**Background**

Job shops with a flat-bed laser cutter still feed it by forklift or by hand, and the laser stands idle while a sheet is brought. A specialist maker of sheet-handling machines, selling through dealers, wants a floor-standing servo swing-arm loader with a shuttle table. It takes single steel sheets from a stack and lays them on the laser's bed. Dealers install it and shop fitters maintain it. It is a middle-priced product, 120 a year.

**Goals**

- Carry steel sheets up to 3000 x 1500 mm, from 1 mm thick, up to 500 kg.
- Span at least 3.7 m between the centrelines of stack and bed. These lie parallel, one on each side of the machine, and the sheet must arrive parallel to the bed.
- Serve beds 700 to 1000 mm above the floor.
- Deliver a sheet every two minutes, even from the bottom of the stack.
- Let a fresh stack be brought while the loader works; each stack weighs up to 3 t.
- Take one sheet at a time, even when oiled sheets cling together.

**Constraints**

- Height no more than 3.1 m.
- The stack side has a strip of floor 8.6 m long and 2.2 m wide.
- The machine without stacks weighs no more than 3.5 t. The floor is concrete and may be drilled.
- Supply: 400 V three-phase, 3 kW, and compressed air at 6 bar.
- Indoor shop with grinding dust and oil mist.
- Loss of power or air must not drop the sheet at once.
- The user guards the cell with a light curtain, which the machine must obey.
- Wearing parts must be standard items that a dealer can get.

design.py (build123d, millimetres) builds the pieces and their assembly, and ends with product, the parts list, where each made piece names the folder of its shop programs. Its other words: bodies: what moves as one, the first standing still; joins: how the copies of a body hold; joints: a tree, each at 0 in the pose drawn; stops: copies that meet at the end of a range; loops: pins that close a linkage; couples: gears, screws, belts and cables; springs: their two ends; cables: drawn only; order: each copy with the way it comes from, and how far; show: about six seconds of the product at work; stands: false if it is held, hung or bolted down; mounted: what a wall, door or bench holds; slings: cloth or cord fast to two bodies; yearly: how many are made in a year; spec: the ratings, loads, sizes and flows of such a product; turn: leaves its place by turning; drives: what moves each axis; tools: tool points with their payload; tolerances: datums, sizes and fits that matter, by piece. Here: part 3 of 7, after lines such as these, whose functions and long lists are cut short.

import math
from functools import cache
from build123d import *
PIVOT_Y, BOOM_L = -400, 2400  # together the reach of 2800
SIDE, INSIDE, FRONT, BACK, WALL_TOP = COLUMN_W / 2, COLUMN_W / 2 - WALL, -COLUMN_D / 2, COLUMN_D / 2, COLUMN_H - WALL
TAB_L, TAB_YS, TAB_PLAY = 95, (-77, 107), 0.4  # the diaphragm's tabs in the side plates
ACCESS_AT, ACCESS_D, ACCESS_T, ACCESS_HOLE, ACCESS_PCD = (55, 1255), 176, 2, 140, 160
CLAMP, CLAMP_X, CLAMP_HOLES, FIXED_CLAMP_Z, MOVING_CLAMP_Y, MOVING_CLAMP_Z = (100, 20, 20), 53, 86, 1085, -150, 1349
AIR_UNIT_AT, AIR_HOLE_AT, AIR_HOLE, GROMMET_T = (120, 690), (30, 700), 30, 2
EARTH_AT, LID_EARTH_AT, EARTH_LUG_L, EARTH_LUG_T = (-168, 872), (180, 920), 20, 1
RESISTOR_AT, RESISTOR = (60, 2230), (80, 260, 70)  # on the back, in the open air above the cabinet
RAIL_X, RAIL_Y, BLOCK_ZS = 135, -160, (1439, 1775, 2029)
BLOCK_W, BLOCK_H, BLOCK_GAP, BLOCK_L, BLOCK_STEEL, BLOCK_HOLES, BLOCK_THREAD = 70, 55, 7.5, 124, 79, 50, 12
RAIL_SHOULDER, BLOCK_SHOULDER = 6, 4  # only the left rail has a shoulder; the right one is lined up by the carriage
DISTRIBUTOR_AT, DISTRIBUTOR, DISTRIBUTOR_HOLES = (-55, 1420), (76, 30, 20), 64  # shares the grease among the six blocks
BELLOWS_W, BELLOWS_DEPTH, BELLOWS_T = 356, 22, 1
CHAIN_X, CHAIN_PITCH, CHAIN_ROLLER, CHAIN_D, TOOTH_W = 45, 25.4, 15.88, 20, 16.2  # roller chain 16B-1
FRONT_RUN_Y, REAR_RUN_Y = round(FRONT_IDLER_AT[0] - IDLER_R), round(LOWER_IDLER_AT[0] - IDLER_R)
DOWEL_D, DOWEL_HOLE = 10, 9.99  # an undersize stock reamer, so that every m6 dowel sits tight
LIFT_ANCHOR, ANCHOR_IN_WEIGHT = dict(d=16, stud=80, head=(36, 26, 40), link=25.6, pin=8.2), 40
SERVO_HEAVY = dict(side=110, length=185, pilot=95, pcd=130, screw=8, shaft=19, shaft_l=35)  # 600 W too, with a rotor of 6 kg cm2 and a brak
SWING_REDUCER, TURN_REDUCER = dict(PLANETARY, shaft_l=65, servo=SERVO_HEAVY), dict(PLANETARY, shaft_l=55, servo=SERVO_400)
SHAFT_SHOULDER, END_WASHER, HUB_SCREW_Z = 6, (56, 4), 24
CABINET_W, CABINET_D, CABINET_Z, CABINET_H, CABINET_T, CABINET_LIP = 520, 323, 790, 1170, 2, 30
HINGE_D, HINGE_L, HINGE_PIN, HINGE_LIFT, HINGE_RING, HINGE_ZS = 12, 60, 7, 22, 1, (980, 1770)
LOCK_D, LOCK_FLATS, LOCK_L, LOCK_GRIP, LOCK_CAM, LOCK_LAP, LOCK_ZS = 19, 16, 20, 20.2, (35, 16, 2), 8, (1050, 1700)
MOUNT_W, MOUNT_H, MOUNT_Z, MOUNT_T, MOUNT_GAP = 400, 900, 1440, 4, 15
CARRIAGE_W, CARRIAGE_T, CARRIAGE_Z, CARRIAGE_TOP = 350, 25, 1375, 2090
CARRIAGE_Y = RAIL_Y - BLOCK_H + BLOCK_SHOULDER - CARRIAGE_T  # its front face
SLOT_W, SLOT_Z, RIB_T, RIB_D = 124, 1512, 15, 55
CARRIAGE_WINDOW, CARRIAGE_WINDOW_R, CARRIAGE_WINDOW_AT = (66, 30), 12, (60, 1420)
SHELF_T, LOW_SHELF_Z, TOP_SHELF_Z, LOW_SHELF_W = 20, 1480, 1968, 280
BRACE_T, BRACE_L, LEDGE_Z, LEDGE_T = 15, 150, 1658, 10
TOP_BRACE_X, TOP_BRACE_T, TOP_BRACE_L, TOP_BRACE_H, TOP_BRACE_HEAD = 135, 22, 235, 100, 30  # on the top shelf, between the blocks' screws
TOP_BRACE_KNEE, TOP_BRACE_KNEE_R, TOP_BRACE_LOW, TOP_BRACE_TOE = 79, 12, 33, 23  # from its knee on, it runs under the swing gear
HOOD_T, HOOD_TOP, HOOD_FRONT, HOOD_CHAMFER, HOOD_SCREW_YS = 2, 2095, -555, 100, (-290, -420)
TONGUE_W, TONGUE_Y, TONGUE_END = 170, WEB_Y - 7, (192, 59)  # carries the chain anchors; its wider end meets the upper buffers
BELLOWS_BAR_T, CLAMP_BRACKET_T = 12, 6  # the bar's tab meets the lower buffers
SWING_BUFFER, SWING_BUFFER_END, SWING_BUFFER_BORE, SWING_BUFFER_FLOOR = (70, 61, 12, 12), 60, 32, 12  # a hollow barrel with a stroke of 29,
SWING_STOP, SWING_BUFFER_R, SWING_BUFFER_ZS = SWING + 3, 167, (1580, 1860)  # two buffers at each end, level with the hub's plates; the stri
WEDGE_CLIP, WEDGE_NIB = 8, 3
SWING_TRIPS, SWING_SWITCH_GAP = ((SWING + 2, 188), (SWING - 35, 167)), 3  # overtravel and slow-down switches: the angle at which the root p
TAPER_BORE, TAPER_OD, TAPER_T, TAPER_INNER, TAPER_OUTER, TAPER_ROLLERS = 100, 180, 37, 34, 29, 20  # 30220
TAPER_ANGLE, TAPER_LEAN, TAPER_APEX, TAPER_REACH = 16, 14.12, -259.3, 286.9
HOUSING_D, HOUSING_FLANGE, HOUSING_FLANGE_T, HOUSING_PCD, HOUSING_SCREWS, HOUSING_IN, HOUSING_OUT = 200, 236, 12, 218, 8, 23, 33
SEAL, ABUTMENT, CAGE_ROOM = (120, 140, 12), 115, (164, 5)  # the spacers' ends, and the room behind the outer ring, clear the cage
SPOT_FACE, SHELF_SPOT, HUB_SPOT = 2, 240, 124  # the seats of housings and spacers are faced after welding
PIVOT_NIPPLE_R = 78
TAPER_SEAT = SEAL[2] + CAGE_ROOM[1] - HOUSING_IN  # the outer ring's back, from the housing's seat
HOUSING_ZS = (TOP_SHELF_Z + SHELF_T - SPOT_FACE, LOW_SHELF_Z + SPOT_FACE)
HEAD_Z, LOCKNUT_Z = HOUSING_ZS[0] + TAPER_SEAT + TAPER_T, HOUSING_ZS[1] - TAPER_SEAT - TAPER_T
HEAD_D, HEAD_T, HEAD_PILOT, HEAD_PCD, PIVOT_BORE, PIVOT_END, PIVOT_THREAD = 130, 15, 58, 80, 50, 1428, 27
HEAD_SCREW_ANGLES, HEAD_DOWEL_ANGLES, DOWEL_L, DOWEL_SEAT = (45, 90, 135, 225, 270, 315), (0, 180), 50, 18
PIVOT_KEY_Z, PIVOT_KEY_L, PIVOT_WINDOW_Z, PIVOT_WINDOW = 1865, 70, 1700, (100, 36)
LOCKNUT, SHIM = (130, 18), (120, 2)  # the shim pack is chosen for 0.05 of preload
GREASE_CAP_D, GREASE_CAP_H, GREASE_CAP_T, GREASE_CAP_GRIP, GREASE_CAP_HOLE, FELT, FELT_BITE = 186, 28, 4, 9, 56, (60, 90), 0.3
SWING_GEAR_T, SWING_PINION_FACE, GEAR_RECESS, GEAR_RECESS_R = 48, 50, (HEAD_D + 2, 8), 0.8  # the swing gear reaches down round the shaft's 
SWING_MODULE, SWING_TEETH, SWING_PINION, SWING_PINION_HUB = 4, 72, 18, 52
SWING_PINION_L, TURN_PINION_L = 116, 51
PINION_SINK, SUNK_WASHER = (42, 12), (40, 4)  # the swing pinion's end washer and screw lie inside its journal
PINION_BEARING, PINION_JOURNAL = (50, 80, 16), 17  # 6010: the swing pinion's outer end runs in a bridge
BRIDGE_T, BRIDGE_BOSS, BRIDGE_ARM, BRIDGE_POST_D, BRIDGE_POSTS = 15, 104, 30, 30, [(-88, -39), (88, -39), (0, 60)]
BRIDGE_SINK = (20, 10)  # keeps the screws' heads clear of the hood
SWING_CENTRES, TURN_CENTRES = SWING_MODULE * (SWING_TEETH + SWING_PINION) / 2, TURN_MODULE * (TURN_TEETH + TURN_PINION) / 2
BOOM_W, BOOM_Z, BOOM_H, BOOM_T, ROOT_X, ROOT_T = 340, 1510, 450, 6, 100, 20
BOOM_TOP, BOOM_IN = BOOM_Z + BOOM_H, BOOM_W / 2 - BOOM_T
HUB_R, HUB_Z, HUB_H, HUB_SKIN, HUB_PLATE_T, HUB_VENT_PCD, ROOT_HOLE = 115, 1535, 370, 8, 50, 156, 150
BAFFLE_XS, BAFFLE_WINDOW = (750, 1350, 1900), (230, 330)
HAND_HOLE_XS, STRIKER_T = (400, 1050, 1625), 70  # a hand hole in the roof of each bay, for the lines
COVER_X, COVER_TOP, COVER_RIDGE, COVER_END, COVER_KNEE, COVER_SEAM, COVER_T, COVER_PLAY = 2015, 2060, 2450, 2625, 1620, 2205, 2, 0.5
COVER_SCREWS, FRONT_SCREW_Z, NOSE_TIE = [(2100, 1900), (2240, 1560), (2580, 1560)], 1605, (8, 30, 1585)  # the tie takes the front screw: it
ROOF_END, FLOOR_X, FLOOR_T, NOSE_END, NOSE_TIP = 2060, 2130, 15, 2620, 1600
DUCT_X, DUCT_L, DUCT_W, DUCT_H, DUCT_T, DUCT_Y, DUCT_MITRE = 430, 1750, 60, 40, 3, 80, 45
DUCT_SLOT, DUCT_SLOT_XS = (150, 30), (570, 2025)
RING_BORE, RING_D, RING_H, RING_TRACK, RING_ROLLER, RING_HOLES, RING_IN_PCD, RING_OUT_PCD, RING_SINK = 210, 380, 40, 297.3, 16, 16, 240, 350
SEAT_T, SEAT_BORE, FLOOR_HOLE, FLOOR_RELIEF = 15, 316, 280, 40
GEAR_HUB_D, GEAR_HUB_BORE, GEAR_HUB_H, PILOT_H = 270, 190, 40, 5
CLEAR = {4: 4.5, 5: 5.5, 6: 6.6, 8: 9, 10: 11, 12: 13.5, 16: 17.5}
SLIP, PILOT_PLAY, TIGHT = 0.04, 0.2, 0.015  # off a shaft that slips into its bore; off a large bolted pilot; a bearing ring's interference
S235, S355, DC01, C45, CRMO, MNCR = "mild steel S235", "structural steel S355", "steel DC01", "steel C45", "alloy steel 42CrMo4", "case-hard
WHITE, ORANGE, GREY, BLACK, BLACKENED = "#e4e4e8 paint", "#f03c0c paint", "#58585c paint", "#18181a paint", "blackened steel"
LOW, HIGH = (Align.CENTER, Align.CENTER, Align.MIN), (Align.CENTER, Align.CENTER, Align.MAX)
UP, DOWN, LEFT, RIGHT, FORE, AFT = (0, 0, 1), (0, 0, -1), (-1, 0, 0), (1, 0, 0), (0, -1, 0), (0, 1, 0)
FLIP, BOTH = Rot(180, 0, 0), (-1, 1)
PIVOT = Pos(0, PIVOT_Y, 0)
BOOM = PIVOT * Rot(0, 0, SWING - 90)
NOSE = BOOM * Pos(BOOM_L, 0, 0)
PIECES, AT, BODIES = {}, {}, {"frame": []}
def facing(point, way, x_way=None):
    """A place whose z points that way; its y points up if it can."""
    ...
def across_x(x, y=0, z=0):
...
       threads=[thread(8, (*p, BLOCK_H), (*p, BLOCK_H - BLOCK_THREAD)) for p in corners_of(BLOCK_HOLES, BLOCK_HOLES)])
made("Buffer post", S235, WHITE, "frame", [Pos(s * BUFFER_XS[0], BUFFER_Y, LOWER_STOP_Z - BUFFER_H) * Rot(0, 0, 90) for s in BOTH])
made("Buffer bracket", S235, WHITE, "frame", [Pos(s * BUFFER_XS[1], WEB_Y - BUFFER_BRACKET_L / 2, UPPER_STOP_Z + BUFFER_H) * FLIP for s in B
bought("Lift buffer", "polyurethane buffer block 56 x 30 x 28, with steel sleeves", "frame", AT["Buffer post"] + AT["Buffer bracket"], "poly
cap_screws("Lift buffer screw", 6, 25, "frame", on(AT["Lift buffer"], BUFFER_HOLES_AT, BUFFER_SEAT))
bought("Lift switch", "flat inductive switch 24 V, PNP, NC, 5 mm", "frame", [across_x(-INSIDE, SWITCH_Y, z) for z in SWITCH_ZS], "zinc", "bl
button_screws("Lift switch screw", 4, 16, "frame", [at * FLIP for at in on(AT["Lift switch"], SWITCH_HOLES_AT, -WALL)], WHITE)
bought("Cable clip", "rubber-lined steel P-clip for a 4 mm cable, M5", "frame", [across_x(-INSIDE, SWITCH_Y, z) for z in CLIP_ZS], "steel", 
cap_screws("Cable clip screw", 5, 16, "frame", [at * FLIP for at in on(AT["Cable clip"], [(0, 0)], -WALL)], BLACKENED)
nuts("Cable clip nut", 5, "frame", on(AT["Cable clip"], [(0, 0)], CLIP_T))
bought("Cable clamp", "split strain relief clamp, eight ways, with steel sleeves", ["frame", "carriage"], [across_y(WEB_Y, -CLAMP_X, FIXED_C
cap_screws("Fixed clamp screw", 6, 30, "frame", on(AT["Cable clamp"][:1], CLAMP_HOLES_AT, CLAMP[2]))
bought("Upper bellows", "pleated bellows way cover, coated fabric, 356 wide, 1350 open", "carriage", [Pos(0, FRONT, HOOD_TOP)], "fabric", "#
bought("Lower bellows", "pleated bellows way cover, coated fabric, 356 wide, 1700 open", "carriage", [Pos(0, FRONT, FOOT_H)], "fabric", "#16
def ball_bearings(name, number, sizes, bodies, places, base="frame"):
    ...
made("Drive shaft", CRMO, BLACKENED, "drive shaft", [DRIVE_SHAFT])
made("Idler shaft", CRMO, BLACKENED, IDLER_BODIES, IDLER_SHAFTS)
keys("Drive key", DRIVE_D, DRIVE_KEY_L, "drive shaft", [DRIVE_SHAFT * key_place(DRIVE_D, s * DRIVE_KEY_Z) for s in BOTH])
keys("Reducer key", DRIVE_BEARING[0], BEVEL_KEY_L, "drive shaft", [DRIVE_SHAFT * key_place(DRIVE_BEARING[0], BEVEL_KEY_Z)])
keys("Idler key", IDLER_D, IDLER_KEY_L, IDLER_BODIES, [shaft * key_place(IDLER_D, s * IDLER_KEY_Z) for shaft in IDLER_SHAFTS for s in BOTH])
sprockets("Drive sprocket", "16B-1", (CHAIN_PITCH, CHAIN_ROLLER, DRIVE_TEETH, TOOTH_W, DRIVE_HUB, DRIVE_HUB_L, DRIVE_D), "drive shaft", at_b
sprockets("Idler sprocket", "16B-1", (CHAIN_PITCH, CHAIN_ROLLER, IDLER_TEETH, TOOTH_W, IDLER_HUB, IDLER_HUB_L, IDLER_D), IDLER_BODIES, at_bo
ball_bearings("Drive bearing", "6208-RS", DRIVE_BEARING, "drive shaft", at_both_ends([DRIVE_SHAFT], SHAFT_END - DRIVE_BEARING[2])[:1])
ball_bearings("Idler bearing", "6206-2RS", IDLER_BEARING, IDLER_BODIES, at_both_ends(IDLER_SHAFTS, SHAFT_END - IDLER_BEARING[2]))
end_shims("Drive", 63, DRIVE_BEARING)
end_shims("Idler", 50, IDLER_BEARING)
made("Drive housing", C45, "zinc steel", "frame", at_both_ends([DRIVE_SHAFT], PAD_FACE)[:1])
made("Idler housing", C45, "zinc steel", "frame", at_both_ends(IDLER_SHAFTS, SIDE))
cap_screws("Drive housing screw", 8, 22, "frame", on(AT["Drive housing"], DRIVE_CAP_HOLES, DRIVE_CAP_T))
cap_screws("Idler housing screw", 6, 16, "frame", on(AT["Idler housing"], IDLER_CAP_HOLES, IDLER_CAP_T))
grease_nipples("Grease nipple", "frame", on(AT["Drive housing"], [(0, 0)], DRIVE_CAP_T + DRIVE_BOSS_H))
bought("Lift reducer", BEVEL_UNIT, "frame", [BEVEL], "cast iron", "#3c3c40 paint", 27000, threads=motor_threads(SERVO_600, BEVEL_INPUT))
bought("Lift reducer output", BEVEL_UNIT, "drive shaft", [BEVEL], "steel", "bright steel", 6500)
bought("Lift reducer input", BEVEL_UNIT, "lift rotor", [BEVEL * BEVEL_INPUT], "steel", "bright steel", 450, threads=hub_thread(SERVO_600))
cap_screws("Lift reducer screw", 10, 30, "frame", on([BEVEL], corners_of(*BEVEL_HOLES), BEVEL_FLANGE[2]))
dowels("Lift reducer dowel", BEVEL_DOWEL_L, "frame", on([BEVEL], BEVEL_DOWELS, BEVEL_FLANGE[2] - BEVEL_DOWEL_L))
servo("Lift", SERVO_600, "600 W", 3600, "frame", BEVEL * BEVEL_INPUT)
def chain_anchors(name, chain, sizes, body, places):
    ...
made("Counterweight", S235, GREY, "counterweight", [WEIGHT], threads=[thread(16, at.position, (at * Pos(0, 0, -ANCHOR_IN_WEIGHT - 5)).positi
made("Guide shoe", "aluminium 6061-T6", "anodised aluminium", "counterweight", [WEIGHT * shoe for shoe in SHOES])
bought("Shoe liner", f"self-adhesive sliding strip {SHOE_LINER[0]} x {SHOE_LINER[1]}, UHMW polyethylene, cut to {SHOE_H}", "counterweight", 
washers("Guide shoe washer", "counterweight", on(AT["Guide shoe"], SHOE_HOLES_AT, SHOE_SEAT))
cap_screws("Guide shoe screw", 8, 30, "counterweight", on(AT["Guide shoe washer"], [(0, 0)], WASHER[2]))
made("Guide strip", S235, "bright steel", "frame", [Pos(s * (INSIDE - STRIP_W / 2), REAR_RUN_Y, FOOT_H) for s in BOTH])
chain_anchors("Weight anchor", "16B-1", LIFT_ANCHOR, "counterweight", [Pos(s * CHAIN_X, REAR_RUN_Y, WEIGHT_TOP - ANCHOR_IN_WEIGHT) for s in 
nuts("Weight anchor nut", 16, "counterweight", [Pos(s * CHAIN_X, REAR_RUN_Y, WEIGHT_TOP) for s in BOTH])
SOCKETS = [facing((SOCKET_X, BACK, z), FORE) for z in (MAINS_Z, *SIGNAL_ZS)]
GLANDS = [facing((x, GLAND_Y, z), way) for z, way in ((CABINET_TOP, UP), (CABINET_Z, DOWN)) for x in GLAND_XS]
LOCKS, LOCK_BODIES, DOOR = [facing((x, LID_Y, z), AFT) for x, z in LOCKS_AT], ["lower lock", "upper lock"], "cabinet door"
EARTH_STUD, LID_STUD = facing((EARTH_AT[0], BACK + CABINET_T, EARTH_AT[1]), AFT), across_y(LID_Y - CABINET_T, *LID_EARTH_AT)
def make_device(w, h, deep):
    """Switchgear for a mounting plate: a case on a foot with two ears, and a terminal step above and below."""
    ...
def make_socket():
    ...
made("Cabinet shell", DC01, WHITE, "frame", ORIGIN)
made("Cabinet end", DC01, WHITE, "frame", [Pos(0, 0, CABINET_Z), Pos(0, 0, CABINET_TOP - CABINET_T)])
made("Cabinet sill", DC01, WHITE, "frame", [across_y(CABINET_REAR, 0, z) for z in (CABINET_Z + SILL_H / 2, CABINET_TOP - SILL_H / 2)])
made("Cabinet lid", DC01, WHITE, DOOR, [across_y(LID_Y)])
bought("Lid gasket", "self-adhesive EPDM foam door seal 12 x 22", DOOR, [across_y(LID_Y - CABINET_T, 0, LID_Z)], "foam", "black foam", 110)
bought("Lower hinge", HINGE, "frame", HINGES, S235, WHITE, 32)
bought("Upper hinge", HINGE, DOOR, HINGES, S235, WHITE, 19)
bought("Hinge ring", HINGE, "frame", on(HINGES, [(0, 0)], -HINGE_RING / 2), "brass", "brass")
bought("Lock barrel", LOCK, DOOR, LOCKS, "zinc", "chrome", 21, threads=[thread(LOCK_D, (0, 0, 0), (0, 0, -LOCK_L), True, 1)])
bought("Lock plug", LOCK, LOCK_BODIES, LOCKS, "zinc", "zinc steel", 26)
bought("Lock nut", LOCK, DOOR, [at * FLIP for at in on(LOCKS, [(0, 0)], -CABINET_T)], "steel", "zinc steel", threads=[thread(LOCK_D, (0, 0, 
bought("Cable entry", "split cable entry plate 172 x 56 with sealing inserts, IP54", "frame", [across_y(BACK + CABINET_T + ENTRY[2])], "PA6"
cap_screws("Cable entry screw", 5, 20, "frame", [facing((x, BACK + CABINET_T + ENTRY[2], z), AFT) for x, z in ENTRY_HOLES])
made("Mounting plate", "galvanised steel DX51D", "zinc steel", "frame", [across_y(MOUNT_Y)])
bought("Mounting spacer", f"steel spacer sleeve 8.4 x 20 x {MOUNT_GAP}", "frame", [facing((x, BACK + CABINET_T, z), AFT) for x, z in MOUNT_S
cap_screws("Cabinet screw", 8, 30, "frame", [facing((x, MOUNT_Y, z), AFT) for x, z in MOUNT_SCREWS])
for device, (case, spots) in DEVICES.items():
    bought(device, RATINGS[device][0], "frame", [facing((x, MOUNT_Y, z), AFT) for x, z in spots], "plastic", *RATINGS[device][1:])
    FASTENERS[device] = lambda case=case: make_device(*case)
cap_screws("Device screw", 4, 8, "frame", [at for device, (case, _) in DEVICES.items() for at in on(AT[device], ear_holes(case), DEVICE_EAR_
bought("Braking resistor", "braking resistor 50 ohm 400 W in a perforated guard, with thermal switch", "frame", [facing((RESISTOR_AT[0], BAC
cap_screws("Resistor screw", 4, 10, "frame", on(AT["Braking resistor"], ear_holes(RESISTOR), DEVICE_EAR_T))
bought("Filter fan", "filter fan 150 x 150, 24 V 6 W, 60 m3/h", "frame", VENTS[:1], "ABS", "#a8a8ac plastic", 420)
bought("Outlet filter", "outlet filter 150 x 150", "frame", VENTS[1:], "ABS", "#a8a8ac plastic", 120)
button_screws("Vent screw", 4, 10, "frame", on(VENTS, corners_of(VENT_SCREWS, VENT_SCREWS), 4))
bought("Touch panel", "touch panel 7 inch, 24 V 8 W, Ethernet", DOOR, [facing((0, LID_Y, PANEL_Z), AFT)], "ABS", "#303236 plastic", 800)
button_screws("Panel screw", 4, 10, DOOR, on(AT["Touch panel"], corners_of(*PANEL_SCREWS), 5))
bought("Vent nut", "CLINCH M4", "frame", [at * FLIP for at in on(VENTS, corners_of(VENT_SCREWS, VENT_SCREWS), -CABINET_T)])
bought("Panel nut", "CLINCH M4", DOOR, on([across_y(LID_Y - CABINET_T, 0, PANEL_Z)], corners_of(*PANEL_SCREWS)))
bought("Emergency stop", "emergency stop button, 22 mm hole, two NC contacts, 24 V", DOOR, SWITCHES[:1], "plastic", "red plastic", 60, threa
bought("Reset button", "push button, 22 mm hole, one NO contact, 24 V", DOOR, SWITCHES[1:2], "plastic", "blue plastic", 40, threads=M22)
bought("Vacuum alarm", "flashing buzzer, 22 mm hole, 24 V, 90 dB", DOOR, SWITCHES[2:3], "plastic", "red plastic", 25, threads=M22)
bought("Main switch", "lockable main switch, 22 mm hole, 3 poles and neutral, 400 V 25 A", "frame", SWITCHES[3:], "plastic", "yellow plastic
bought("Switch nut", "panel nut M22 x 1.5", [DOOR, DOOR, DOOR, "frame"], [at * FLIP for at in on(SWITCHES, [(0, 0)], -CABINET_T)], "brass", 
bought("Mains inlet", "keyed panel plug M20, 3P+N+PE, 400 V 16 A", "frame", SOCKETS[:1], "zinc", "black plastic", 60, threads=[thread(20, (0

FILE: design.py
bought("Signal socket", "keyed panel socket M20, 12 poles, 24 V", "frame", SOCKETS[1:], "zinc", "black plastic", 60, threads=[thread(20, (0, 0, 0), (0, 0, -14), True, 1.5)])
bought("Gland", "gland M20 x 1.5 for cables of 4 to 10", "frame", GLANDS, "PA6", "grey plastic", 10, threads=[thread(20, (0, 0, 0), (0, 0, -10), True, 1.5)])
bought("Gland nut", "panel nut M20 x 1.5", "frame", [at * FLIP for at in on(SOCKETS + GLANDS, [(0, 0)], -CABINET_T)], "brass", "nickel", threads=[thread(20, (0, 0, 0), (0, 0, 5), pitch=1.5)])
bought("Air unit", "filter regulator G1/2 with lockable shut-off, gauge and pressure switch, 10 bar", "frame", [facing((AIR_UNIT_AT[0], BACK, AIR_UNIT_AT[1]), AFT)], "aluminium", "anodised aluminium", 650)
cap_screws("Air unit screw", 6, 10, "frame", [facing((x, BACK + 3, z), AFT) for x, z in AIR_UNIT_HOLES])
bought("Hose grommet", f"snap-in grommet for a hole of {AIR_HOLE}", "frame", [facing((AIR_HOLE_AT[0], BACK, AIR_HOLE_AT[1]), AFT)], "LDPE", "black plastic")
bought("Earth lug", "earth ring terminal M6 for 4 mm2", ["frame", "frame", DOOR], [EARTH_STUD, EARTH_STUD * Pos(0, 0, EARTH_LUG_T) * Rot(0, 0, 90), LID_STUD], "copper", "nickel")
cap_screws("Earth screw", 6, 12, "frame", [EARTH_STUD * Pos(0, 0, 2 * EARTH_LUG_T)])
button_screws("Lid earth screw", 6, 12, DOOR, [LID_STUD * Pos(0, 0, -CABINET_T) * FLIP])
nuts("Lid earth nut", 6, DOOR, [LID_STUD * Pos(0, 0, EARTH_LUG_T)])

FASTENERS.update({
    "Top plate screw": lambda: make_countersunk_screw(5, 20), "Mounting spacer": lambda: make_ring(8.4, 20, MOUNT_GAP), "Mains inlet": make_socket, "Signal socket": make_socket,
    "Switch nut": lambda: make_nut(22, 27, 5), "Gland nut": lambda: make_nut(20, 24, 5), "Vent nut": make_clinch_nut, "Panel nut": make_clinch_nut, "Lock nut": lambda: make_nut(LOCK_D, 22, 3),
    "Hinge ring": lambda: make_ring(HINGE_PIN + PILOT_PLAY, HINGE_D, HINGE_RING), "Braking resistor": lambda: make_device(*RESISTOR)})


# ================================================================ carriage
PINION_Y = PIVOT_Y + SWING_CENTRES
BLOCK_SCREWS = [p for s in BOTH for z in BLOCK_ZS for p in around((s * RAIL_X, z), corners_of(BLOCK_HOLES, BLOCK_HOLES))]
HOUSING_HOLES, HOUSINGS = circle_of(HOUSING_PCD, HOUSING_SCREWS, 22.5), [PIVOT * Pos(0, 0, HOUSING_ZS[0]), PIVOT * Pos(0, 0, HOUSING_ZS[1]) * FLIP]
REDUCER_HOLES = circle_of(SWING_REDUCER["pcd"], 4, 45)
HOOD_SCREWS = [facing((s * CARRIAGE_W / 2, y, SHELF_T / 2), (s, 0, 0)) for s in BOTH for y in HOOD_SCREW_YS]
BLOCK_FLANK = RAIL_X - BLOCK_W / 2 - SLIP
SWITCH_RAYS = [(r, math.radians(trip) + math.acos(ROOT_X / r)) for trip, r in SWING_TRIPS]
SWING_SWITCHES = [(s * round(r * math.sin(angle)), PIVOT_Y - round(r * math.cos(angle))) for r, angle in SWITCH_RAYS for s in BOTH]
DISTRIBUTOR_HOLES_AT = [(s * DISTRIBUTOR_HOLES / 2, 0) for s in BOTH]
STRIKER_ANGLE = math.degrees(math.atan2(BOOM_W / 2, ROOT_X))  # a striker's face lies on the ray from the pivot to the root plate's corner
WEDGE_ANGLE = SWING_STOP + STRIKER_ANGLE - 90
SWING_BUFFER_FOOT = Rot(0, 0, WEDGE_ANGLE) * facing((SWING_BUFFER_R, SWING_BUFFER[1], STRIKER_T / 2), FORE)
SWING_STOPS = [Pos(0, 0, z) * turn * Pos(0, 0, -STRIKER_T / 2) for turn in (Rot(0, 180, 0), Rot(0, 0, 0)) for z in SWING_BUFFER_ZS]


def hood_corners(grown, back):
    """The top shelf's chamfered outline, grown all round, from its left rear corner to its right."""
    x, y, slant = CARRIAGE_W / 2 + grown, HOOD_FRONT - grown, HOOD_CHAMFER + grown * (2 - math.sqrt(2))
    return [(-x, back), (-x, y + slant), (slant - x, y), (x - slant, y), (x, y + slant), (x, back)]


@cache
def make_carriage_plate():
    with BuildPart() as plate:
        with BuildSketch():
            panel(-CARRIAGE_W / 2, CARRIAGE_W / 2, CARRIAGE_Z, CARRIAGE_TOP)
            window((SLOT_W, 2 * (CARRIAGE_TOP - SLOT_Z)), [(0, CARRIAGE_TOP)], 12)  # the swing drive hangs in this slot
            window(CARRIAGE_WINDOW, [CARRIAGE_WINDOW_AT], CARRIAGE_WINDOW_R)
            holes(6, [DISTRIBUTOR_AT])  # from the nipple to the distributor behind
            holes(CLEAR[8], BLOCK_SCREWS)
        extrude(amount=CARRIAGE_T)
        break_edges(plate)
        with BuildSketch():  # the blocks' seats, each with its shoulder
            panel(-CARRIAGE_W / 2, -BLOCK_FLANK, CARRIAGE_Z, CARRIAGE_TOP)
            panel(BLOCK_FLANK, CARRIAGE_W / 2, CARRIAGE_Z, CARRIAGE_TOP)
        extrude(amount=BLOCK_SHOULDER, mode=Mode.SUBTRACT)
        with Locations(*[Pos(*p) * FLIP for p in around(DISTRIBUTOR_AT, DISTRIBUTOR_HOLES_AT)]):
            blind_thread(5, 13)
    return plate.part


@cache
def make_top_shelf():
    with BuildPart() as shelf:
        with BuildSketch():
            Polygon(*hood_corners(0, CARRIAGE_Y), align=None)
            chamfer(vertices().group_by(Axis.Y)[0] + vertices().group_by(Axis.Y)[1], 2)
            panel(-SLOT_W / 2 + TAB_PLAY / 2, SLOT_W / 2 - TAB_PLAY / 2, CARRIAGE_Y, TONGUE_Y)
            panel(-TONGUE_W / 2, TONGUE_W / 2, CARRIAGE_Y + CARRIAGE_T + TAB_PLAY, TONGUE_Y)
            panel(-TONGUE_END[0] / 2, TONGUE_END[0] / 2, TONGUE_Y - TONGUE_END[1], TONGUE_Y)
            holes(HOUSING_D, [(0, PIVOT_Y)])
            holes(8, around((0, PIVOT_Y), HOUSING_HOLES))
            holes(SWING_REDUCER["pilot"], [(0, PINION_Y)])
            holes(CLEAR[10], around((0, PINION_Y), REDUCER_HOLES))
            holes(CLEAR[16], [(s * CHAIN_X, FRONT_RUN_Y) for s in BOTH])
            holes(12, SWING_SWITCHES + around((0, PINION_Y), BRIDGE_POSTS))
        extrude(amount=SHELF_T)
        with Locations((0, PIVOT_Y, SHELF_T)):
            bore(SHELF_SPOT, SPOT_FACE)
        with Locations(*HOOD_SCREWS):
            blind_thread(5, 10)
    return shelf.part


@cache
def make_low_shelf():
    with BuildPart() as shelf:
        with BuildSketch():
            Circle(LOW_SHELF_W / 2)
            panel(-LOW_SHELF_W / 2, LOW_SHELF_W / 2, 0, CARRIAGE_Y - PIVOT_Y)
            Circle(HOUSING_D / 2, mode=Mode.SUBTRACT)
            holes(8, HOUSING_HOLES)
        extrude(amount=SHELF_T)
        break_edges(shelf)
        drum(SHELF_SPOT, 0, SPOT_FACE, Mode.SUBTRACT)
    return shelf.part


@cache
def make_carriage_rib():
    with BuildPart() as rib:
        with BuildSketch():
            panel(CARRIAGE_Y - RIB_D, CARRIAGE_Y, LOW_SHELF_Z + SHELF_T, TOP_SHELF_Z)
        extrude(amount=RIB_T)
        break_edges(rib)
    return rib.part


@cache
def make_shelf_brace():
    with BuildPart() as brace:
        with BuildSketch():
            Polygon((0, 0), (-BRACE_L, 0), (-BRACE_L, -10), (-20, CARRIAGE_Z - LOW_SHELF_Z), (0, CARRIAGE_Z - LOW_SHELF_Z), align=None)
        extrude(amount=BRACE_T)
    return brace.part


@cache
def make_top_brace():  # keeps the upper pivot bearing square to its shaft
    with BuildPart() as brace:
        with BuildSketch():
            Polygon((0, 0), (0, TOP_BRACE_H), (-TOP_BRACE_HEAD, TOP_BRACE_H), (-TOP_BRACE_KNEE, TOP_BRACE_LOW), (TOP_BRACE_TOE - TOP_BRACE_L, TOP_BRACE_LOW),
                    (-TOP_BRACE_L, TOP_BRACE_LOW - TOP_BRACE_TOE), (-TOP_BRACE_L, 0), align=None)
            fillet(vertices().sort_by_distance((-TOP_BRACE_KNEE, TOP_BRACE_LOW))[0], TOP_BRACE_KNEE_R)
        extrude(amount=TOP_BRACE_T)
    return brace.part


@cache
def make_ledge():
    out = (CARRIAGE_W - SLOT_W) / 2 - RIB_T - 3
    with BuildPart() as ledge:
        with BuildSketch():
            Polygon((0, 0), (0, -RIB_D), (20, -RIB_D), (out, -15), (out, 0), align=None)
        extrude(amount=LEDGE_T)
    return ledge.part


@cache
def make_swing_stop():  # a wedge in the corner of plate and rib, which sets its buffer in the striker's path
    x, y, foot, slope = SLOT_W / 2 + RIB_T, CARRIAGE_Y - PIVOT_Y, SWING_BUFFER_FOOT.position, math.tan(math.radians(WEDGE_ANGLE))
    on_rib, on_plate = foot.Y + (x + WEDGE_NIB - foot.X) * slope, foot.X + (y - WEDGE_NIB - foot.Y) / slope
    with BuildPart() as stop:
        with BuildSketch():
            Polygon((x, on_rib), (x + WEDGE_NIB, on_rib), (on_plate, y - WEDGE_NIB), (on_plate, y), (x + WEDGE_CLIP, y), (x, y - WEDGE_CLIP), align=None)
        extrude(amount=STRIKER_T)
        with Locations(SWING_BUFFER_FOOT):
            blind_thread(SWING_BUFFER[2], SWING_BUFFER[3] + 3)
    return stop.part


@cache
def make_swing_buffer():  # its socket screw, which is reached through the bore, is one solid with it
    d, length, stud, stud_l = SWING_BUFFER
    with BuildPart() as buffer:
        with BuildSketch(Plane.XZ):
            with BuildLine():
                flank = ThreePointArc((SWING_BUFFER_END / 2, 0), (d / 2, length / 2), (SWING_BUFFER_END / 2, length))
                Polyline(flank @ 1, (0, length), (0, 0), flank @ 0)
            make_face()
        revolve(axis=Axis.Z)
        drum(SWING_BUFFER_BORE, SWING_BUFFER_FLOOR, length, Mode.SUBTRACT)
        with Locations((0, 0, SWING_BUFFER_FLOOR)):
            add(make_cap_screw(stud, SWING_BUFFER_FLOOR + stud_l))
    return buffer.part


@cache
def make_bellows_bar():
    with BuildPart() as bar:
        with BuildSketch():
            panel(-CARRIAGE_W / 2, CARRIAGE_W / 2, CARRIAGE_Y, FRONT + BELLOWS_DEPTH)
            panel(-TONGUE_END[0] / 2, CLAMP_X + CLAMP[0] / 2, CARRIAGE_Y, MOVING_CLAMP_Y)  # lands on the lower buffers, and carries the clamp bracket
        extrude(amount=BELLOWS_BAR_T)
        break_edges(bar)
    return bar.part


@cache
def make_clamp_bracket():
    with BuildPart() as bracket:
        with BuildSketch():
            Rectangle(CLAMP_HOLES + 18, 2 * (CARRIAGE_Z - BELLOWS_BAR_T - MOVING_CLAMP_Z))
            holes(CLEAR[6], CLAMP_HOLES_AT)
        extrude(amount=CLAMP_BRACKET_T)
    return bracket.part


HOOD_H, HOOD_CORNERS = HOOD_TOP - HOOD_T - TOP_SHELF_Z, hood_corners(HOOD_T, CARRIAGE_Y)


@cache
def make_hood_skirt():
    with BuildPart() as skirt:
        extrude(folded_section(HOOD_CORNERS, HOOD_T), amount=HOOD_H, dir=UP)
        break_edges(skirt)
        with Locations(*on(HOOD_SCREWS, [(0, 0)], HOOD_T)):
            bore(CLEAR[5], HOOD_T)
    return skirt.part


@cache
def make_hood_roof():
    with BuildPart() as roof:
        with BuildSketch():
            Polygon(*hood_corners(HOOD_T, FRONT + BELLOWS_DEPTH), align=None)
            fillet(vertices(), 2 * HOOD_T)
        extrude(amount=HOOD_T)
        break_edges(roof)
    return roof.part


@cache
def make_window_grommet():
    with BuildPart() as grommet:
        for grown, z, high in ((2 * GROMMET_T, 0, GROMMET_T), (-0.1, -CARRIAGE_T - 0.1, CARRIAGE_T + 0.1), (0.5, -CARRIAGE_T - 2.1, 2)):  # flange, sleeve and barb
            with BuildSketch(Plane.XY.offset(z)):
                RectangleRounded(*[side + 2 * grown for side in CARRIAGE_WINDOW], CARRIAGE_WINDOW_R + grown)
                RectangleRounded(*[side - 2 * GROMMET_T for side in CARRIAGE_WINDOW], CARRIAGE_WINDOW_R - GROMMET_T, mode=Mode.SUBTRACT)
            extrude(amount=high)
        chamfer(faces().sort_by(Axis.Z)[0].outer_wire().edges(), 1.2)
    return grommet.part


@cache
def make_grease_distributor():  # fed through its foot, which an O-ring seals; its pistons and outlets are left out
    with BuildPart() as block:
        Box(*DISTRIBUTOR, align=LOW)
        with Locations(*DISTRIBUTOR_HOLES_AT):
            Hole(CLEAR[5] / 2)
        drum(4, 0, DISTRIBUTOR[2] / 2, Mode.SUBTRACT)
    return block.part


def round_switches(name, what, body, places, out):
    """Switches that are set to stand out so far from the face that they are screwed into."""
    bought(name, what, body, on(places, [(0, 0)], out), "brass", "nickel", 35, threads=[thread(12, (0, 0, 0), (0, 0, -60), True, 1)])
    FASTENERS[name] = make_round_switch


made("Carriage plate", S355, WHITE, "carriage", [across_y(CARRIAGE_Y + CARRIAGE_T)])
cap_screws("Block screw", 8, 30, "carriage", on(AT["Carriage plate"], BLOCK_SCREWS, CARRIAGE_T))
bought("Grease distributor", "progressive grease distributor, six outlets for 4 mm tube", "carriage", [across_y(CARRIAGE_Y + CARRIAGE_T, *DISTRIBUTOR_AT) * FLIP], "steel", "zinc steel", 330)
cap_screws("Distributor screw", 5, 30, "carriage", on(AT["Grease distributor"], DISTRIBUTOR_HOLES_AT, DISTRIBUTOR[2]))
grease_nipples("Guide nipple", "carriage", [across_y(CARRIAGE_Y, *DISTRIBUTOR_AT)])
bought("Window grommet", "snap-in oblong grommet for a hole of 66 x 30", "carriage", [across_y(CARRIAGE_Y + CARRIAGE_T, *CARRIAGE_WINDOW_AT) * FLIP], "LDPE", "black plastic")
made("Top shelf", S355, WHITE, "carriage", [Pos(0, 0, TOP_SHELF_Z)], threads=[thread(12, (*p, SHELF_T), (*p, 0), pitch=1) for p in SWING_SWITCHES])
made("Low shelf", S355, WHITE, "carriage", [PIVOT * Pos(0, 0, LOW_SHELF_Z)])
made("Carriage rib", S355, WHITE, "carriage", [across_x(s * (SLOT_W + RIB_T) / 2 - RIB_T / 2) for s in BOTH])
made("Shelf brace", S355, WHITE, "carriage", [across_x(s * (LOW_SHELF_W - BRACE_T) / 2 - BRACE_T / 2, CARRIAGE_Y, LOW_SHELF_Z) for s in BOTH])
made("Top brace", S355, WHITE, "carriage", [across_x(s * TOP_BRACE_X - TOP_BRACE_T / 2, CARRIAGE_Y, TOP_SHELF_Z + SHELF_T) for s in BOTH])
made("Ledge", S235, WHITE, "carriage", [Pos(-SLOT_W / 2 - RIB_T, CARRIAGE_Y, LEDGE_Z + LEDGE_T) * Rot(0, 180, 0), Pos(SLOT_W / 2 + RIB_T, CARRIAGE_Y, LEDGE_Z)])
made("Bellows bar", S355, WHITE, "carriage", [Pos(0, 0, CARRIAGE_Z - BELLOWS_BAR_T)])
made("Clamp bracket", S235, WHITE, "carriage", [across_y(MOVING_CLAMP_Y, CLAMP_X, MOVING_CLAMP_Z)])
cap_screws("Moving clamp screw", 6, 35, "carriage", on(AT["Clamp bracket"], CLAMP_HOLES_AT, CLAMP_BRACKET_T))
nuts("Moving clamp nut", 6, "carriage", on(AT["Cable clamp"][1:], CLAMP_HOLES_AT, CLAMP[2]))
made("Hood skirt", DC01, WHITE, "carriage", [Pos(0, 0, TOP_SHELF_Z)])
made("Hood roof", DC01, WHITE, "carriage", [Pos(0, 0, HOOD_TOP - HOOD_T)])
button_screws("Hood screw", 5, 10, "carriage", [Pos(0, 0, TOP_SHELF_Z) * at for at in on(HOOD_SCREWS, [(0, 0)], HOOD_T)], WHITE)
made("Swing stop", S355, WHITE, "carriage", [PIVOT * place for place in SWING_STOPS])
# The pair at each end stops the loaded boom from full speed with no help from the drive. The slow-down switches leave room to stop within the range on the motor's brake alone
bought("Swing buffer", "co-polyester elastomer profile buffer {} x {} with M{} screw, stroke 29, 420 J".format(*SWING_BUFFER), "carriage", [stop * SWING_BUFFER_FOOT for stop in AT["Swing stop"]],
       "TPE", "#c8c8cc plastic", 230, threads=[thread(SWING_BUFFER[2], (0, 0, 0), (0, 0, -SWING_BUFFER[3]), True)])
INDUCTIVE = "inductive switch M12 x 1, 24 V, PNP, NC, 4 mm"
round_switches("Swing switch", INDUCTIVE, "carriage", [Pos(*p, TOP_SHELF_Z) * FLIP for p in SWING_SWITCHES], TOP_SHELF_Z - BOOM_TOP - SWING_SWITCH_GAP)
nuts("Swing switch nut", 12, "carriage", on(AT["Top shelf"], SWING_SWITCHES, SHELF_T), True, 1)
chain_anchors("Carriage anchor", "16B-1", LIFT_ANCHOR, "carriage", [Pos(s * CHAIN_X, FRONT_RUN_Y, TOP_SHELF_Z - 30) for s in BOTH])
nuts("Upper anchor nut", 16, "carriage", [Pos(s * CHAIN_X, FRONT_RUN_Y, TOP_SHELF_Z + SHELF_T) for s in BOTH])
nuts("Lower anchor nut", 16, "carriage", [Pos(s * CHAIN_X, FRONT_RUN_Y, TOP_SHELF_Z) * FLIP for s in BOTH])

# ================================================================ pivot and swing drive
GEAR_Z = HEAD_Z + HEAD_T
GEAR_RIM_Z = GEAR_Z - GEAR_RECESS[1]
HEAD_SCREWS, HEAD_DOWELS = ([circle_of(HEAD_PCD, 1, a)[0] for a in angles] for angles in (HEAD_SCREW_ANGLES, HEAD_DOWEL_ANGLES))
HUB_SEATS = (HUB_Z + HUB_H - SPOT_FACE, HUB_Z + SPOT_FACE)
UPPER_SPACER_H, LOWER_SPACER_H = HEAD_Z - TAPER_INNER - HUB_SEATS[0], HUB_SEATS[1] - SHIM[1] - LOCKNUT_Z - TAPER_INNER
SWING_DRIVE = Pos(0, PINION_Y, TOP_SHELF_Z)
BRIDGE_Z = TOP_SHELF_Z + SHAFT_SHOULDER + SWING_PINION_L - PINION_BEARING[2]
FELT_H = PIVOT_END - (HOUSING_ZS[1] - HOUSING_OUT - GREASE_CAP_H + GREASE_CAP_T) + FELT_BITE
PIVOT_NIPPLE = Rot(0, 0, 180) * Pos(PIVOT_NIPPLE_R, 0, -HOUSING_IN) * FLIP
TAPER_HOUSING = TAPER_OD - 0.04  # N7
HOUSING_SPIGOT, SPIGOT_BAND = HOUSING_D + TIGHT, [-0.011, 0.035]  # k7 in the shelf's H7: the spigot takes the bearing's radial load, and the screws only hold the flange down

@cache
def make_pivot_housing():
    with BuildPart() as housing:
        revolve(half_section((SEAL[1], -HOUSING_IN, 1), (HOUSING_SPIGOT, -HOUSING_IN, 1), (HOUSING_SPIGOT, 0), (HOUSING_FLANGE, 0, 0.5), (HOUSING_FLANGE, HOUSING_FLANGE_T, 0.5),
                             (HOUSING_D, HOUSING_FLANGE_T), (HOUSING_D, HOUSING_OUT, 0.5), (TAPER_HOUSING, HOUSING_OUT, 1), (TAPER_HOUSING, TAPER_SEAT),
                             (CAGE_ROOM[0], TAPER_SEAT), (CAGE_ROOM[0], TAPER_SEAT - CAGE_ROOM[1]), (SEAL[1], TAPER_SEAT - CAGE_ROOM[1])), Axis.Z)
        with Locations(PIVOT_NIPPLE):
            bore(6, SEAL[2])
        with Locations(*[(*p, HOUSING_FLANGE_T) for p in HOUSING_HOLES]):
            bore(CLEAR[8], HOUSING_FLANGE_T)
    return housing.part


@cache
def make_pivot_outer_ring():
    race = lambda z: 2 * (z - TAPER_APEX) * math.tan(math.radians(TAPER_ANGLE)) + 0.08
    with BuildPart() as ring:
        revolve(half_section((race(0), 0), (TAPER_OD, 0, 2), (TAPER_OD, TAPER_OUTER), (race(TAPER_OUTER), TAPER_OUTER)), Axis.Z)
    return ring.part


@cache
def make_pivot_inner_ring():  # with its rollers
    taper = math.radians(TAPER_ANGLE - TAPER_LEAN)
    race = lambda z: 2 * (z - TAPER_APEX) * math.tan(math.radians(TAPER_LEAN) - taper) + 0.4
    front, low, high, roller = TAPER_T - TAPER_INNER, TAPER_T - 0.87 * TAPER_INNER, TAPER_T - 0.19 * TAPER_INNER, 0.68 * TAPER_INNER
    with BuildPart() as ring:
        revolve(half_section((TAPER_BORE, front), (race(low) + 4, front), (race(low) + 4, low), (race(low), low), (race(high), high), (race(high) + 13, high), (race(high) + 13, TAPER_T), (TAPER_BORE, TAPER_T, 2)), Axis.Z)
        with Locations(*[Rot(0, 0, 360 * k / TAPER_ROLLERS) * Pos(0, 0, TAPER_APEX) * Rot(0, TAPER_LEAN, 0) * Pos(0, 0, TAPER_REACH) for k in range(TAPER_ROLLERS)]):
            Cone((TAPER_REACH - roller / 2) * math.tan(taper), (TAPER_REACH + roller / 2) * math.tan(taper), roller)
    return ring.part


@cache
def make_pivot_seal():
    lip, outside, high = SEAL
    with BuildPart() as seal:
        revolve(half_section((lip + 3, 0), (outside, 0, 0.8), (outside, high), (outside - 6, high), (outside - 6, 3), (lip + 8, 3), (lip + 8, high - 2), (lip + 3, high - 2), (lip, high - 4), (lip + 3, 4)), Axis.Z)
    return seal.part


@cache
def make_pivot_shaft():
    upper_seat, thread_end, top = HEAD_Z - TAPER_INNER - 2, PIVOT_END + PIVOT_THREAD, GEAR_Z + PILOT_H
    with BuildPart() as shaft:
        revolve(half_section((PIVOT_BORE, PIVOT_END, 2), (TAPER_BORE, PIVOT_END, 1.5), (TAPER_BORE, thread_end), (TAPER_BORE - 3, thread_end), (TAPER_BORE - 3, thread_end + 5),
                             (TAPER_BORE - TIGHT, thread_end + 5), (TAPER_BORE - TIGHT, upper_seat), (TAPER_BORE + TIGHT, upper_seat), (TAPER_BORE + TIGHT, HEAD_Z), (HEAD_D, HEAD_Z, 0.5), (HEAD_D, GEAR_Z, 0.5),
                             (HEAD_PILOT - PILOT_PLAY, GEAR_Z), (HEAD_PILOT - PILOT_PLAY, top, 0.8), (PIVOT_BORE, top, 0.8)), Axis.Z)
        keyseat(TAPER_BORE, PIVOT_KEY_Z, PIVOT_KEY_L, 180)
        with BuildSketch(facing((0, 0, PIVOT_WINDOW_Z), RIGHT, UP)):  # lets the cables out into the boom
            SlotOverall(*PIVOT_WINDOW)
        extrude(amount=TAPER_BORE, mode=Mode.SUBTRACT)
        with Locations(*[(*p, GEAR_Z) for p in HEAD_SCREWS]):
            blind_thread(10, 18)
        with Locations(*[(*p, GEAR_Z) for p in HEAD_DOWELS]):
            bore(DOWEL_HOLE, DOWEL_SEAT)
    return shaft.part


def make_spacer(high):
    """From the hub to the inner ring; the seal runs on its outside."""
    step = high - CAGE_ROOM[1]
    with BuildPart() as spacer:
        revolve(half_section((TAPER_BORE + 0.2, 0, 0.5), (SEAL[0], 0, 1.5), (SEAL[0], step, 1), (ABUTMENT, step), (ABUTMENT, high, 0.5), (TAPER_BORE + 0.2, high, 0.5)), Axis.Z)
    return spacer.part


def make_upper_spacer():
    return make_spacer(UPPER_SPACER_H)


def make_lower_spacer():
    return make_spacer(LOWER_SPACER_H)


@cache
def make_pivot_locknut():
    with BuildPart() as nut:
        revolve(half_section((TAPER_BORE, 0), (LOCKNUT[0], 0, 3), (*LOCKNUT, 1), (TAPER_BORE, LOCKNUT[1])), Axis.Z)
        with PolarLocations(LOCKNUT[0] / 2, 4):
            Box(8, 10, LOCKNUT[1], align=LOW, mode=Mode.SUBTRACT)
    return nut.part


@cache
def make_grease_cap():
    with BuildPart() as cap:
        revolve(half_section((TAPER_OD - 10, -GREASE_CAP_GRIP), (TAPER_OD + 0.08, -GREASE_CAP_GRIP, 1), (TAPER_OD + 0.08, 0), (GREASE_CAP_D, 0), (GREASE_CAP_D, GREASE_CAP_H, 3),
                             (GREASE_CAP_HOLE, GREASE_CAP_H, 1.5), (GREASE_CAP_HOLE, GREASE_CAP_H - GREASE_CAP_T), (TAPER_OD - 10, GREASE_CAP_H - GREASE_CAP_T)), Axis.Z)
    return cap.part


@cache
def make_swing_gear():  # the teeth that meet the pinion are induction-hardened
    with BuildPart() as gear:
        with BuildSketch():
            add(gear_outline(SWING_MODULE, SWING_TEETH))
            Circle(HEAD_PILOT / 2, mode=Mode.SUBTRACT)
            holes(CLEAR[10], HEAD_SCREWS)
            holes(DOWEL_HOLE, HEAD_DOWELS)  # reamed on into the shaft's head, with the gear screwed down
        extrude(amount=SWING_GEAR_T)
        with Locations(FLIP):
            bore(*GEAR_RECESS)
        fillet(edges().filter_by(GeomType.CIRCLE).sort_by_distance((GEAR_RECESS[0] / 2, 0, GEAR_RECESS[1]))[0], GEAR_RECESS_R)
    return gear.part


@cache
def make_swing_pinion():
    with BuildPart() as pinion:
        pinion_features(SWING_MODULE, SWING_PINION, SWING_PINION_FACE, SWING_PINION_HUB, SWING_PINION_L, SWING_REDUCER["shaft"], PINION_JOURNAL)
        with Locations((0, 0, SWING_PINION_L)):
            bore(*PINION_SINK)
    return pinion.part


@cache
def make_pinion_bridge():
    with BuildPart() as bridge:
        with BuildSketch():
            Circle(BRIDGE_BOSS / 2)
            for x, y in BRIDGE_POSTS:
                SlotCenterPoint((x / 2, y if x else y / 2), (x, y), BRIDGE_ARM)
            Circle((PINION_BEARING[1] + TIGHT) / 2, mode=Mode.SUBTRACT)
            holes(CLEAR[12], BRIDGE_POSTS)
        extrude(amount=BRIDGE_T)
        with Locations(*[(*p, BRIDGE_T) for p in BRIDGE_POSTS]):
            bore(*BRIDGE_SINK)
    return bridge.part


@cache
def make_bridge_post():
    high = BRIDGE_Z - TOP_SHELF_Z - SHELF_T
    with BuildPart() as post:
        revolve(half_section((CLEAR[12], 0), (BRIDGE_POST_D, 0, 0.5), (BRIDGE_POST_D, high, 0.5), (CLEAR[12], high)), Axis.Z)
    return post.part


def make_swing_reducer():
    return make_planetary_case(**SWING_REDUCER)


def make_swing_reducer_input():
    return make_reducer_input(SERVO_HEAVY, 0.6 * SWING_REDUCER["length"])


def make_swing_reducer_output():
    return make_planetary_output(**SWING_REDUCER)


def make_swing_motor():
    return make_servo_case(**SERVO_HEAVY)


def make_swing_rotor():
    return make_servo_rotor(**SERVO_HEAVY)


def pinion(axis, reducer, length, screw_l, place, washer=END_WASHER):
    """A pinion on its reducer's keyed shaft, held by an end washer and screw."""
    body, d = f"{axis.lower()} pinion", reducer["end"]
    made(f"{axis} pinion", MNCR, "ground steel", body, [place * Pos(0, 0, SHAFT_SHOULDER)])
    bought(f"{axis} end washer", f"shaft end washer {CLEAR[d]} x {washer[0]} x {washer[1]}", body, [place * Pos(0, 0, SHAFT_SHOULDER + length)], "steel", "zinc steel")
    bought(f"{axis} end screw", f"ISO4017 M{d}x{screw_l}", body, [place * Pos(0, 0, SHAFT_SHOULDER + length + washer[1])])
    FASTENERS[f"{axis} end washer"], FASTENERS[f"{axis} end screw"] = lambda: make_ring(CLEAR[d], *washer), lambda: make_hexagon_bolt(d, screw_l)


TAPER = "taper roller bearing 30220, 100 x 180 x 37"
made("Pivot housing", C45, BLACKENED, "carriage", HOUSINGS)
cap_screws("Pivot housing screw", 8, 30, "carriage", on(HOUSINGS, HOUSING_HOLES, HOUSING_FLANGE_T))
bought("Pivot outer ring", TAPER, "carriage", on(HOUSINGS, [(0, 0)], TAPER_SEAT), "bearing steel 100Cr6", "ground steel", 1204)
bought("Pivot inner ring", TAPER, "boom", AT["Pivot outer ring"], "bearing steel 100Cr6", "ground steel", 2446)
bought("Pivot seal", "radial shaft seal 120 x 140 x 12, NBR", "carriage", on(HOUSINGS, [(0, 0)], -HOUSING_IN), "rubber NBR", "black rubber", 70)
grease_nipples("Pivot nipple", "carriage", [housing * PIVOT_NIPPLE for housing in HOUSINGS], True)
made("Pivot shaft", CRMO, BLACKENED, "boom", [BOOM], threads=[thread(TAPER_BORE, (0, 0, PIVOT_END), (0, 0, PIVOT_END + PIVOT_THREAD), True, 2)])
keys("Pivot key", TAPER_BORE, PIVOT_KEY_L, "boom", [BOOM * Rot(0, 0, 180) * key_place(TAPER_BORE, PIVOT_KEY_Z)])
made("Upper spacer", C45, BLACKENED, "boom", [BOOM * Pos(0, 0, HUB_SEATS[0])])
made("Lower spacer", C45, BLACKENED, "boom", [BOOM * Pos(0, 0, HUB_SEATS[1] - SHIM[1]) * FLIP])
bought("Pivot shim", f"pack of shim rings {TAPER_BORE} x {SHIM[0]}, DIN 988, {SHIM[1]} thick", "boom", [BOOM * Pos(0, 0, HUB_SEATS[1] - SHIM[1])], "steel", "bright steel")
bought("Pivot locknut", "self-locking bearing nut M100 x 2", "boom", [BOOM * Pos(0, 0, LOCKNUT_Z) * FLIP], "steel", "steel", threads=[thread(TAPER_BORE, (0, 0, 0), (0, 0, LOCKNUT[1]), pitch=2)])
made("Grease cap", "aluminium 6061-T6", "black anodised aluminium", "carriage", [HOUSINGS[1] * Pos(0, 0, HOUSING_OUT)])
bought("Felt ring", f"self-adhesive felt ring {FELT[0]} x {FELT[1]} x 4", "carriage", on(AT["Grease cap"], [(0, 0)], GREASE_CAP_H - GREASE_CAP_T - FELT_H), "felt", "grey felt")  # wipes the shaft's end
made("Swing gear", C45, "steel", "boom", [BOOM * Pos(0, 0, GEAR_RIM_Z)])
cap_screws("Swing gear screw", 10, 55, "boom", on(AT["Swing gear"], HEAD_SCREWS, SWING_GEAR_T))
dowels("Swing gear dowel", DOWEL_L, "boom", on([BOOM], HEAD_DOWELS, GEAR_Z - DOWEL_SEAT + 0.5))
planetary("Swing", SWING_REDUCER, "carriage", SWING_DRIVE)
cap_screws("Swing reducer screw", 10, 40, "carriage", on([SWING_DRIVE], REDUCER_HOLES, SHELF_T))
servo("Swing", SERVO_HEAVY, "600 W, high inertia", 6200, "carriage", SWING_DRIVE * Pos(0, 0, -SWING_REDUCER["length"]))
pinion("Swing", SWING_REDUCER, SWING_PINION_L - PINION_SINK[1], 70, SWING_DRIVE, SUNK_WASHER)
# The outer bearing takes 10 of the 14 kN on the teeth. The bridge finds its place on that bearing before its screws are tightened
ball_bearings("Pinion bearing", "6010-2RS", PINION_BEARING, "swing pinion", [Pos(0, PINION_Y, BRIDGE_Z)], "carriage")
made("Pinion bridge", S355, "zinc steel", "carriage", [Pos(0, PINION_Y, BRIDGE_Z)])
made("Bridge post", C45, BLACKENED, "carriage", on([SWING_DRIVE], BRIDGE_POSTS, SHELF_T))
cap_screws("Bridge screw", 12, 110, "carriage", on(AT["Pinion bridge"], BRIDGE_POSTS, BRIDGE_T - BRIDGE_SINK[1]))
FASTENERS.update({"Pivot shim": lambda: make_ring(TAPER_BORE + PILOT_PLAY, *SHIM), "Felt ring": lambda: make_ring(*FELT, FELT_H)})


# ================================================================ boom
BOX_X, PINION_X, COVER_IN = ROOT_X + ROOT_T, BOOM_L - TURN_CENTRES, BOOM_W / 2 + COVER_PLAY
COVER_CORNERS = [(COVER_END, BOOM_Z), (COVER_END, COVER_KNEE), (COVER_RIDGE, COVER_TOP), (COVER_X, COVER_TOP), (COVER_X, BOOM_TOP)]
TIE_FACE = COVER_END - COVER_T - COVER_PLAY
COVER_SEATS = [*[facing((x, s * BOOM_W / 2, z), (0, s, 0)) for s in BOTH for x, z in COVER_SCREWS], facing((TIE_FACE, 0, FRONT_SCREW_Z), RIGHT)]


@cache
def make_hub_plate():
    r = HUB_R - HUB_SKIN
    with BuildPart() as plate:
        with BuildSketch():
            Circle(r)
            panel(-ROOT_X, 0, -r, r)
            panel(-2 * r, -ROOT_X, -r, r, Mode.SUBTRACT)
            Circle(TAPER_BORE / 2, mode=Mode.SUBTRACT)
            holes(CLEAR[6], circle_of(HUB_VENT_PCD, 4, 45))
        extrude(amount=HUB_PLATE_T)
        hub_keyway(TAPER_BORE, 0, HUB_PLATE_T)
        drum(HUB_SPOT, HUB_PLATE_T - SPOT_FACE, HUB_PLATE_T, Mode.SUBTRACT)
    return plate.part


@cache
def make_hub_skin():
    with BuildPart() as skin:
        with BuildSketch():
            with Locations((HUB_R, 0)):
                SlotCenterToCenter(2 * HUB_R, 2 * HUB_R)
                SlotCenterToCenter(2 * HUB_R, 2 * (HUB_R - HUB_SKIN), mode=Mode.SUBTRACT)
            panel(ROOT_X, 4 * HUB_R, -2 * HUB_R, 2 * HUB_R, Mode.SUBTRACT)
        extrude(amount=HUB_H)
    return skin.part

@cache
def make_root_plate():
    with BuildPart() as plate:
        with BuildSketch():
            panel(-BOOM_W / 2, BOOM_W / 2, BOOM_Z, BOOM_TOP)
            holes(ROOT_HOLE, [(0, PIVOT_WINDOW_Z)])
        extrude(amount=ROOT_T)
        break_edges(plate)
    return plate.part


@cache
def make_striker():  # its face lies flat on the buffer
    slope = math.tan(math.radians(STRIKER_ANGLE))
    nib = (ROOT_X - WEDGE_NIB) * slope
    with BuildPart() as striker:
        with BuildSketch():
            Polygon((HUB_R / slope, HUB_R), (ROOT_X - WEDGE_CLIP, HUB_R), (ROOT_X, HUB_R + WEDGE_CLIP), (ROOT_X, nib), (ROOT_X - WEDGE_NIB, nib), align=None)
        extrude(amount=STRIKER_T)
    return striker.part


@cache
def make_boom_side():
    with BuildPart() as side:
        with BuildSketch():
            Polygon((BOX_X, BOOM_Z), (NOSE_END, BOOM_Z), (NOSE_END, NOSE_TIP), (ROOF_END + 80, BOOM_TOP), (BOX_X, BOOM_TOP), align=None)
            holes(5, COVER_SCREWS)
        extrude(amount=BOOM_T)
        break_edges(side)
    return side.part


@cache
def make_boom_roof():
    with BuildPart() as roof:
        with BuildSketch():
            panel(BOX_X, ROOF_END, -BOOM_IN, BOOM_IN)
            holes(ACCESS_HOLE, [(x, 0) for x in HAND_HOLE_XS])
            holes(4, [p for x in HAND_HOLE_XS for p in around((x, 0), ACCESS_HOLES)])
        extrude(amount=BOOM_T)
    return roof.part


@cache
def make_boom_floor():
    with BuildPart() as floor:
        with BuildSketch():
            panel(BOX_X, FLOOR_X, -BOOM_IN, BOOM_IN)
            window(DUCT_SLOT, [(x, DUCT_Y) for x in DUCT_SLOT_XS])
        extrude(amount=BOOM_T)
    return floor.part


@cache
def make_baffle():
    with BuildPart() as baffle:
        with BuildSketch():
            Rectangle(2 * BOOM_IN, BOOM_H - 2 * BOOM_T)
            chamfer(vertices(), 15)
            window(BAFFLE_WINDOW, [(0, 0)], 60)
        extrude(amount=BOOM_T)
    return baffle.part


@cache
def make_nose_floor():
    with BuildPart() as floor:
        with BuildSketch():
            panel(FLOOR_X, NOSE_END, -BOOM_IN, BOOM_IN)
            holes(FLOOR_HOLE, [(BOOM_L, 0)])
            holes(FLOOR_RELIEF, [(PINION_X, 0)])
        extrude(amount=FLOOR_T)
    return floor.part


@cache
def make_nose_tie():
    thick, high, low = NOSE_TIE
    with BuildPart() as tie:
        with BuildSketch():
            panel(-BOOM_IN, BOOM_IN, low, low + high)
            holes(5, [(0, FRONT_SCREW_Z)])
        extrude(amount=thick)
    return tie.part


@cache
def make_seat_ring():
    with BuildPart() as ring:
        with BuildSketch():
            Circle(RING_D / 2)
            Circle(SEAT_BORE / 2, mode=Mode.SUBTRACT)
            holes(12, circle_of(RING_OUT_PCD, RING_HOLES))
        extrude(amount=SEAT_T)
        break_edges(ring)
    return ring.part


@cache
def make_duct():
    with BuildPart() as duct:
        with BuildSketch(Plane.YZ):
            panel(-DUCT_W / 2, DUCT_W / 2, 0, DUCT_H)
            panel(DUCT_T - DUCT_W / 2, DUCT_W / 2 - DUCT_T, DUCT_T, DUCT_H, Mode.SUBTRACT)
        extrude(amount=DUCT_L)
        split(bisect_by=Plane((0, 0, DUCT_H), z_dir=(1, 0, math.tan(math.radians(DUCT_MITRE)))))
    return duct.part


@cache
def make_duct_cap():
    with BuildPart() as cap:
        Box(DUCT_W, DUCT_H, DUCT_T, align=LOW)
    return cap.part


@cache
def make_cover_side():
    with BuildPart() as side:
        with BuildSketch():
            Polygon((COVER_SEAM, BOOM_Z), *COVER_CORNERS, align=None)
            fillet([v for v in vertices() if v.Y > BOOM_TOP or v.X > COVER_RIDGE and v.Y > BOOM_Z], 2 * COVER_T)
            holes(CLEAR[5], COVER_SCREWS)
        extrude(amount=COVER_T)
        break_edges(side)
    return side.part


@cache
def make_cover_back():
    with BuildPart() as back:
        extrude(folded_section(COVER_CORNERS, COVER_T), amount=2 * COVER_IN, dir=UP)
        with Locations(facing((COVER_END, FRONT_SCREW_Z, COVER_IN), RIGHT)):
            bore(CLEAR[5], COVER_T)
    return back.part


made("Hub plate", S355, ORANGE, "boom", [BOOM * Pos(0, 0, HUB_Z + HUB_PLATE_T) * Rot(0, 0, 180) * FLIP, BOOM * Pos(0, 0, HUB_Z + HUB_H - HUB_PLATE_T) * Rot(0, 0, 180)])
made("Hub skin", S355, ORANGE, "boom", [BOOM * Pos(0, 0, HUB_Z)])
made("Root plate", S355, ORANGE, "boom", [BOOM * across_x(ROOT_X)])
made("Striker", S355, ORANGE, "boom", [BOOM * Pos(0, 0, z) * turn * Pos(0, 0, -STRIKER_T / 2) for turn in (FLIP, Rot(0, 0, 0)) for z in SWING_BUFFER_ZS])
made("Boom side", S355, ORANGE, "boom", [BOOM * across_y(y) for y in (-BOOM_IN, BOOM_W / 2)])
made("Boom roof", S355, ORANGE, "boom", [BOOM * Pos(0, 0, BOOM_TOP - BOOM_T)])
made("Boom cover", DC01, ORANGE, "boom", [BOOM * Pos(x, 0, BOOM_TOP) for x in HAND_HOLE_XS], folder="access_cover")
button_screws("Boom cover screw", 4, 8, "boom", on(AT["Boom cover"], ACCESS_HOLES, ACCESS_T), ORANGE)
made("Boom floor", S355, ORANGE, "boom", [BOOM * Pos(0, 0, BOOM_Z)])
made("Baffle", S355, ORANGE, "boom", [BOOM * across_x(x, 0, BOOM_Z + BOOM_H / 2) for x in BAFFLE_XS])
made("Nose floor", S355, ORANGE, "boom", [BOOM * Pos(0, 0, BOOM_Z)])
made("Nose tie", S355, ORANGE, "boom", [BOOM * across_x(TIE_FACE - NOSE_TIE[0])])
made("Seat ring", S355, ORANGE, "boom", [NOSE * Pos(0, 0, BOOM_Z - SEAT_T)])
made("Duct", S235, BLACK, "boom", [BOOM * Pos(DUCT_X, DUCT_Y, BOOM_Z - DUCT_H)])
made("Duct cap", S235, BLACK, "boom", [BOOM * across_x(DUCT_X + DUCT_L, DUCT_Y, BOOM_Z - DUCT_H / 2)])
made("Cover side", DC01, ORANGE, "boom", [BOOM * across_y(y) for y in (-COVER_IN, COVER_IN + COVER_T)])
made("Cover back", DC01, ORANGE, "boom", [BOOM * across_y(COVER_IN)])
bought("Cover shim", f"self-adhesive shim washer {CLEAR[5]} x 15 x {COVER_PLAY}", "boom", [BOOM * seat for seat in COVER_SEATS], "PA6", "white plastic")  # chosen to suit the gap
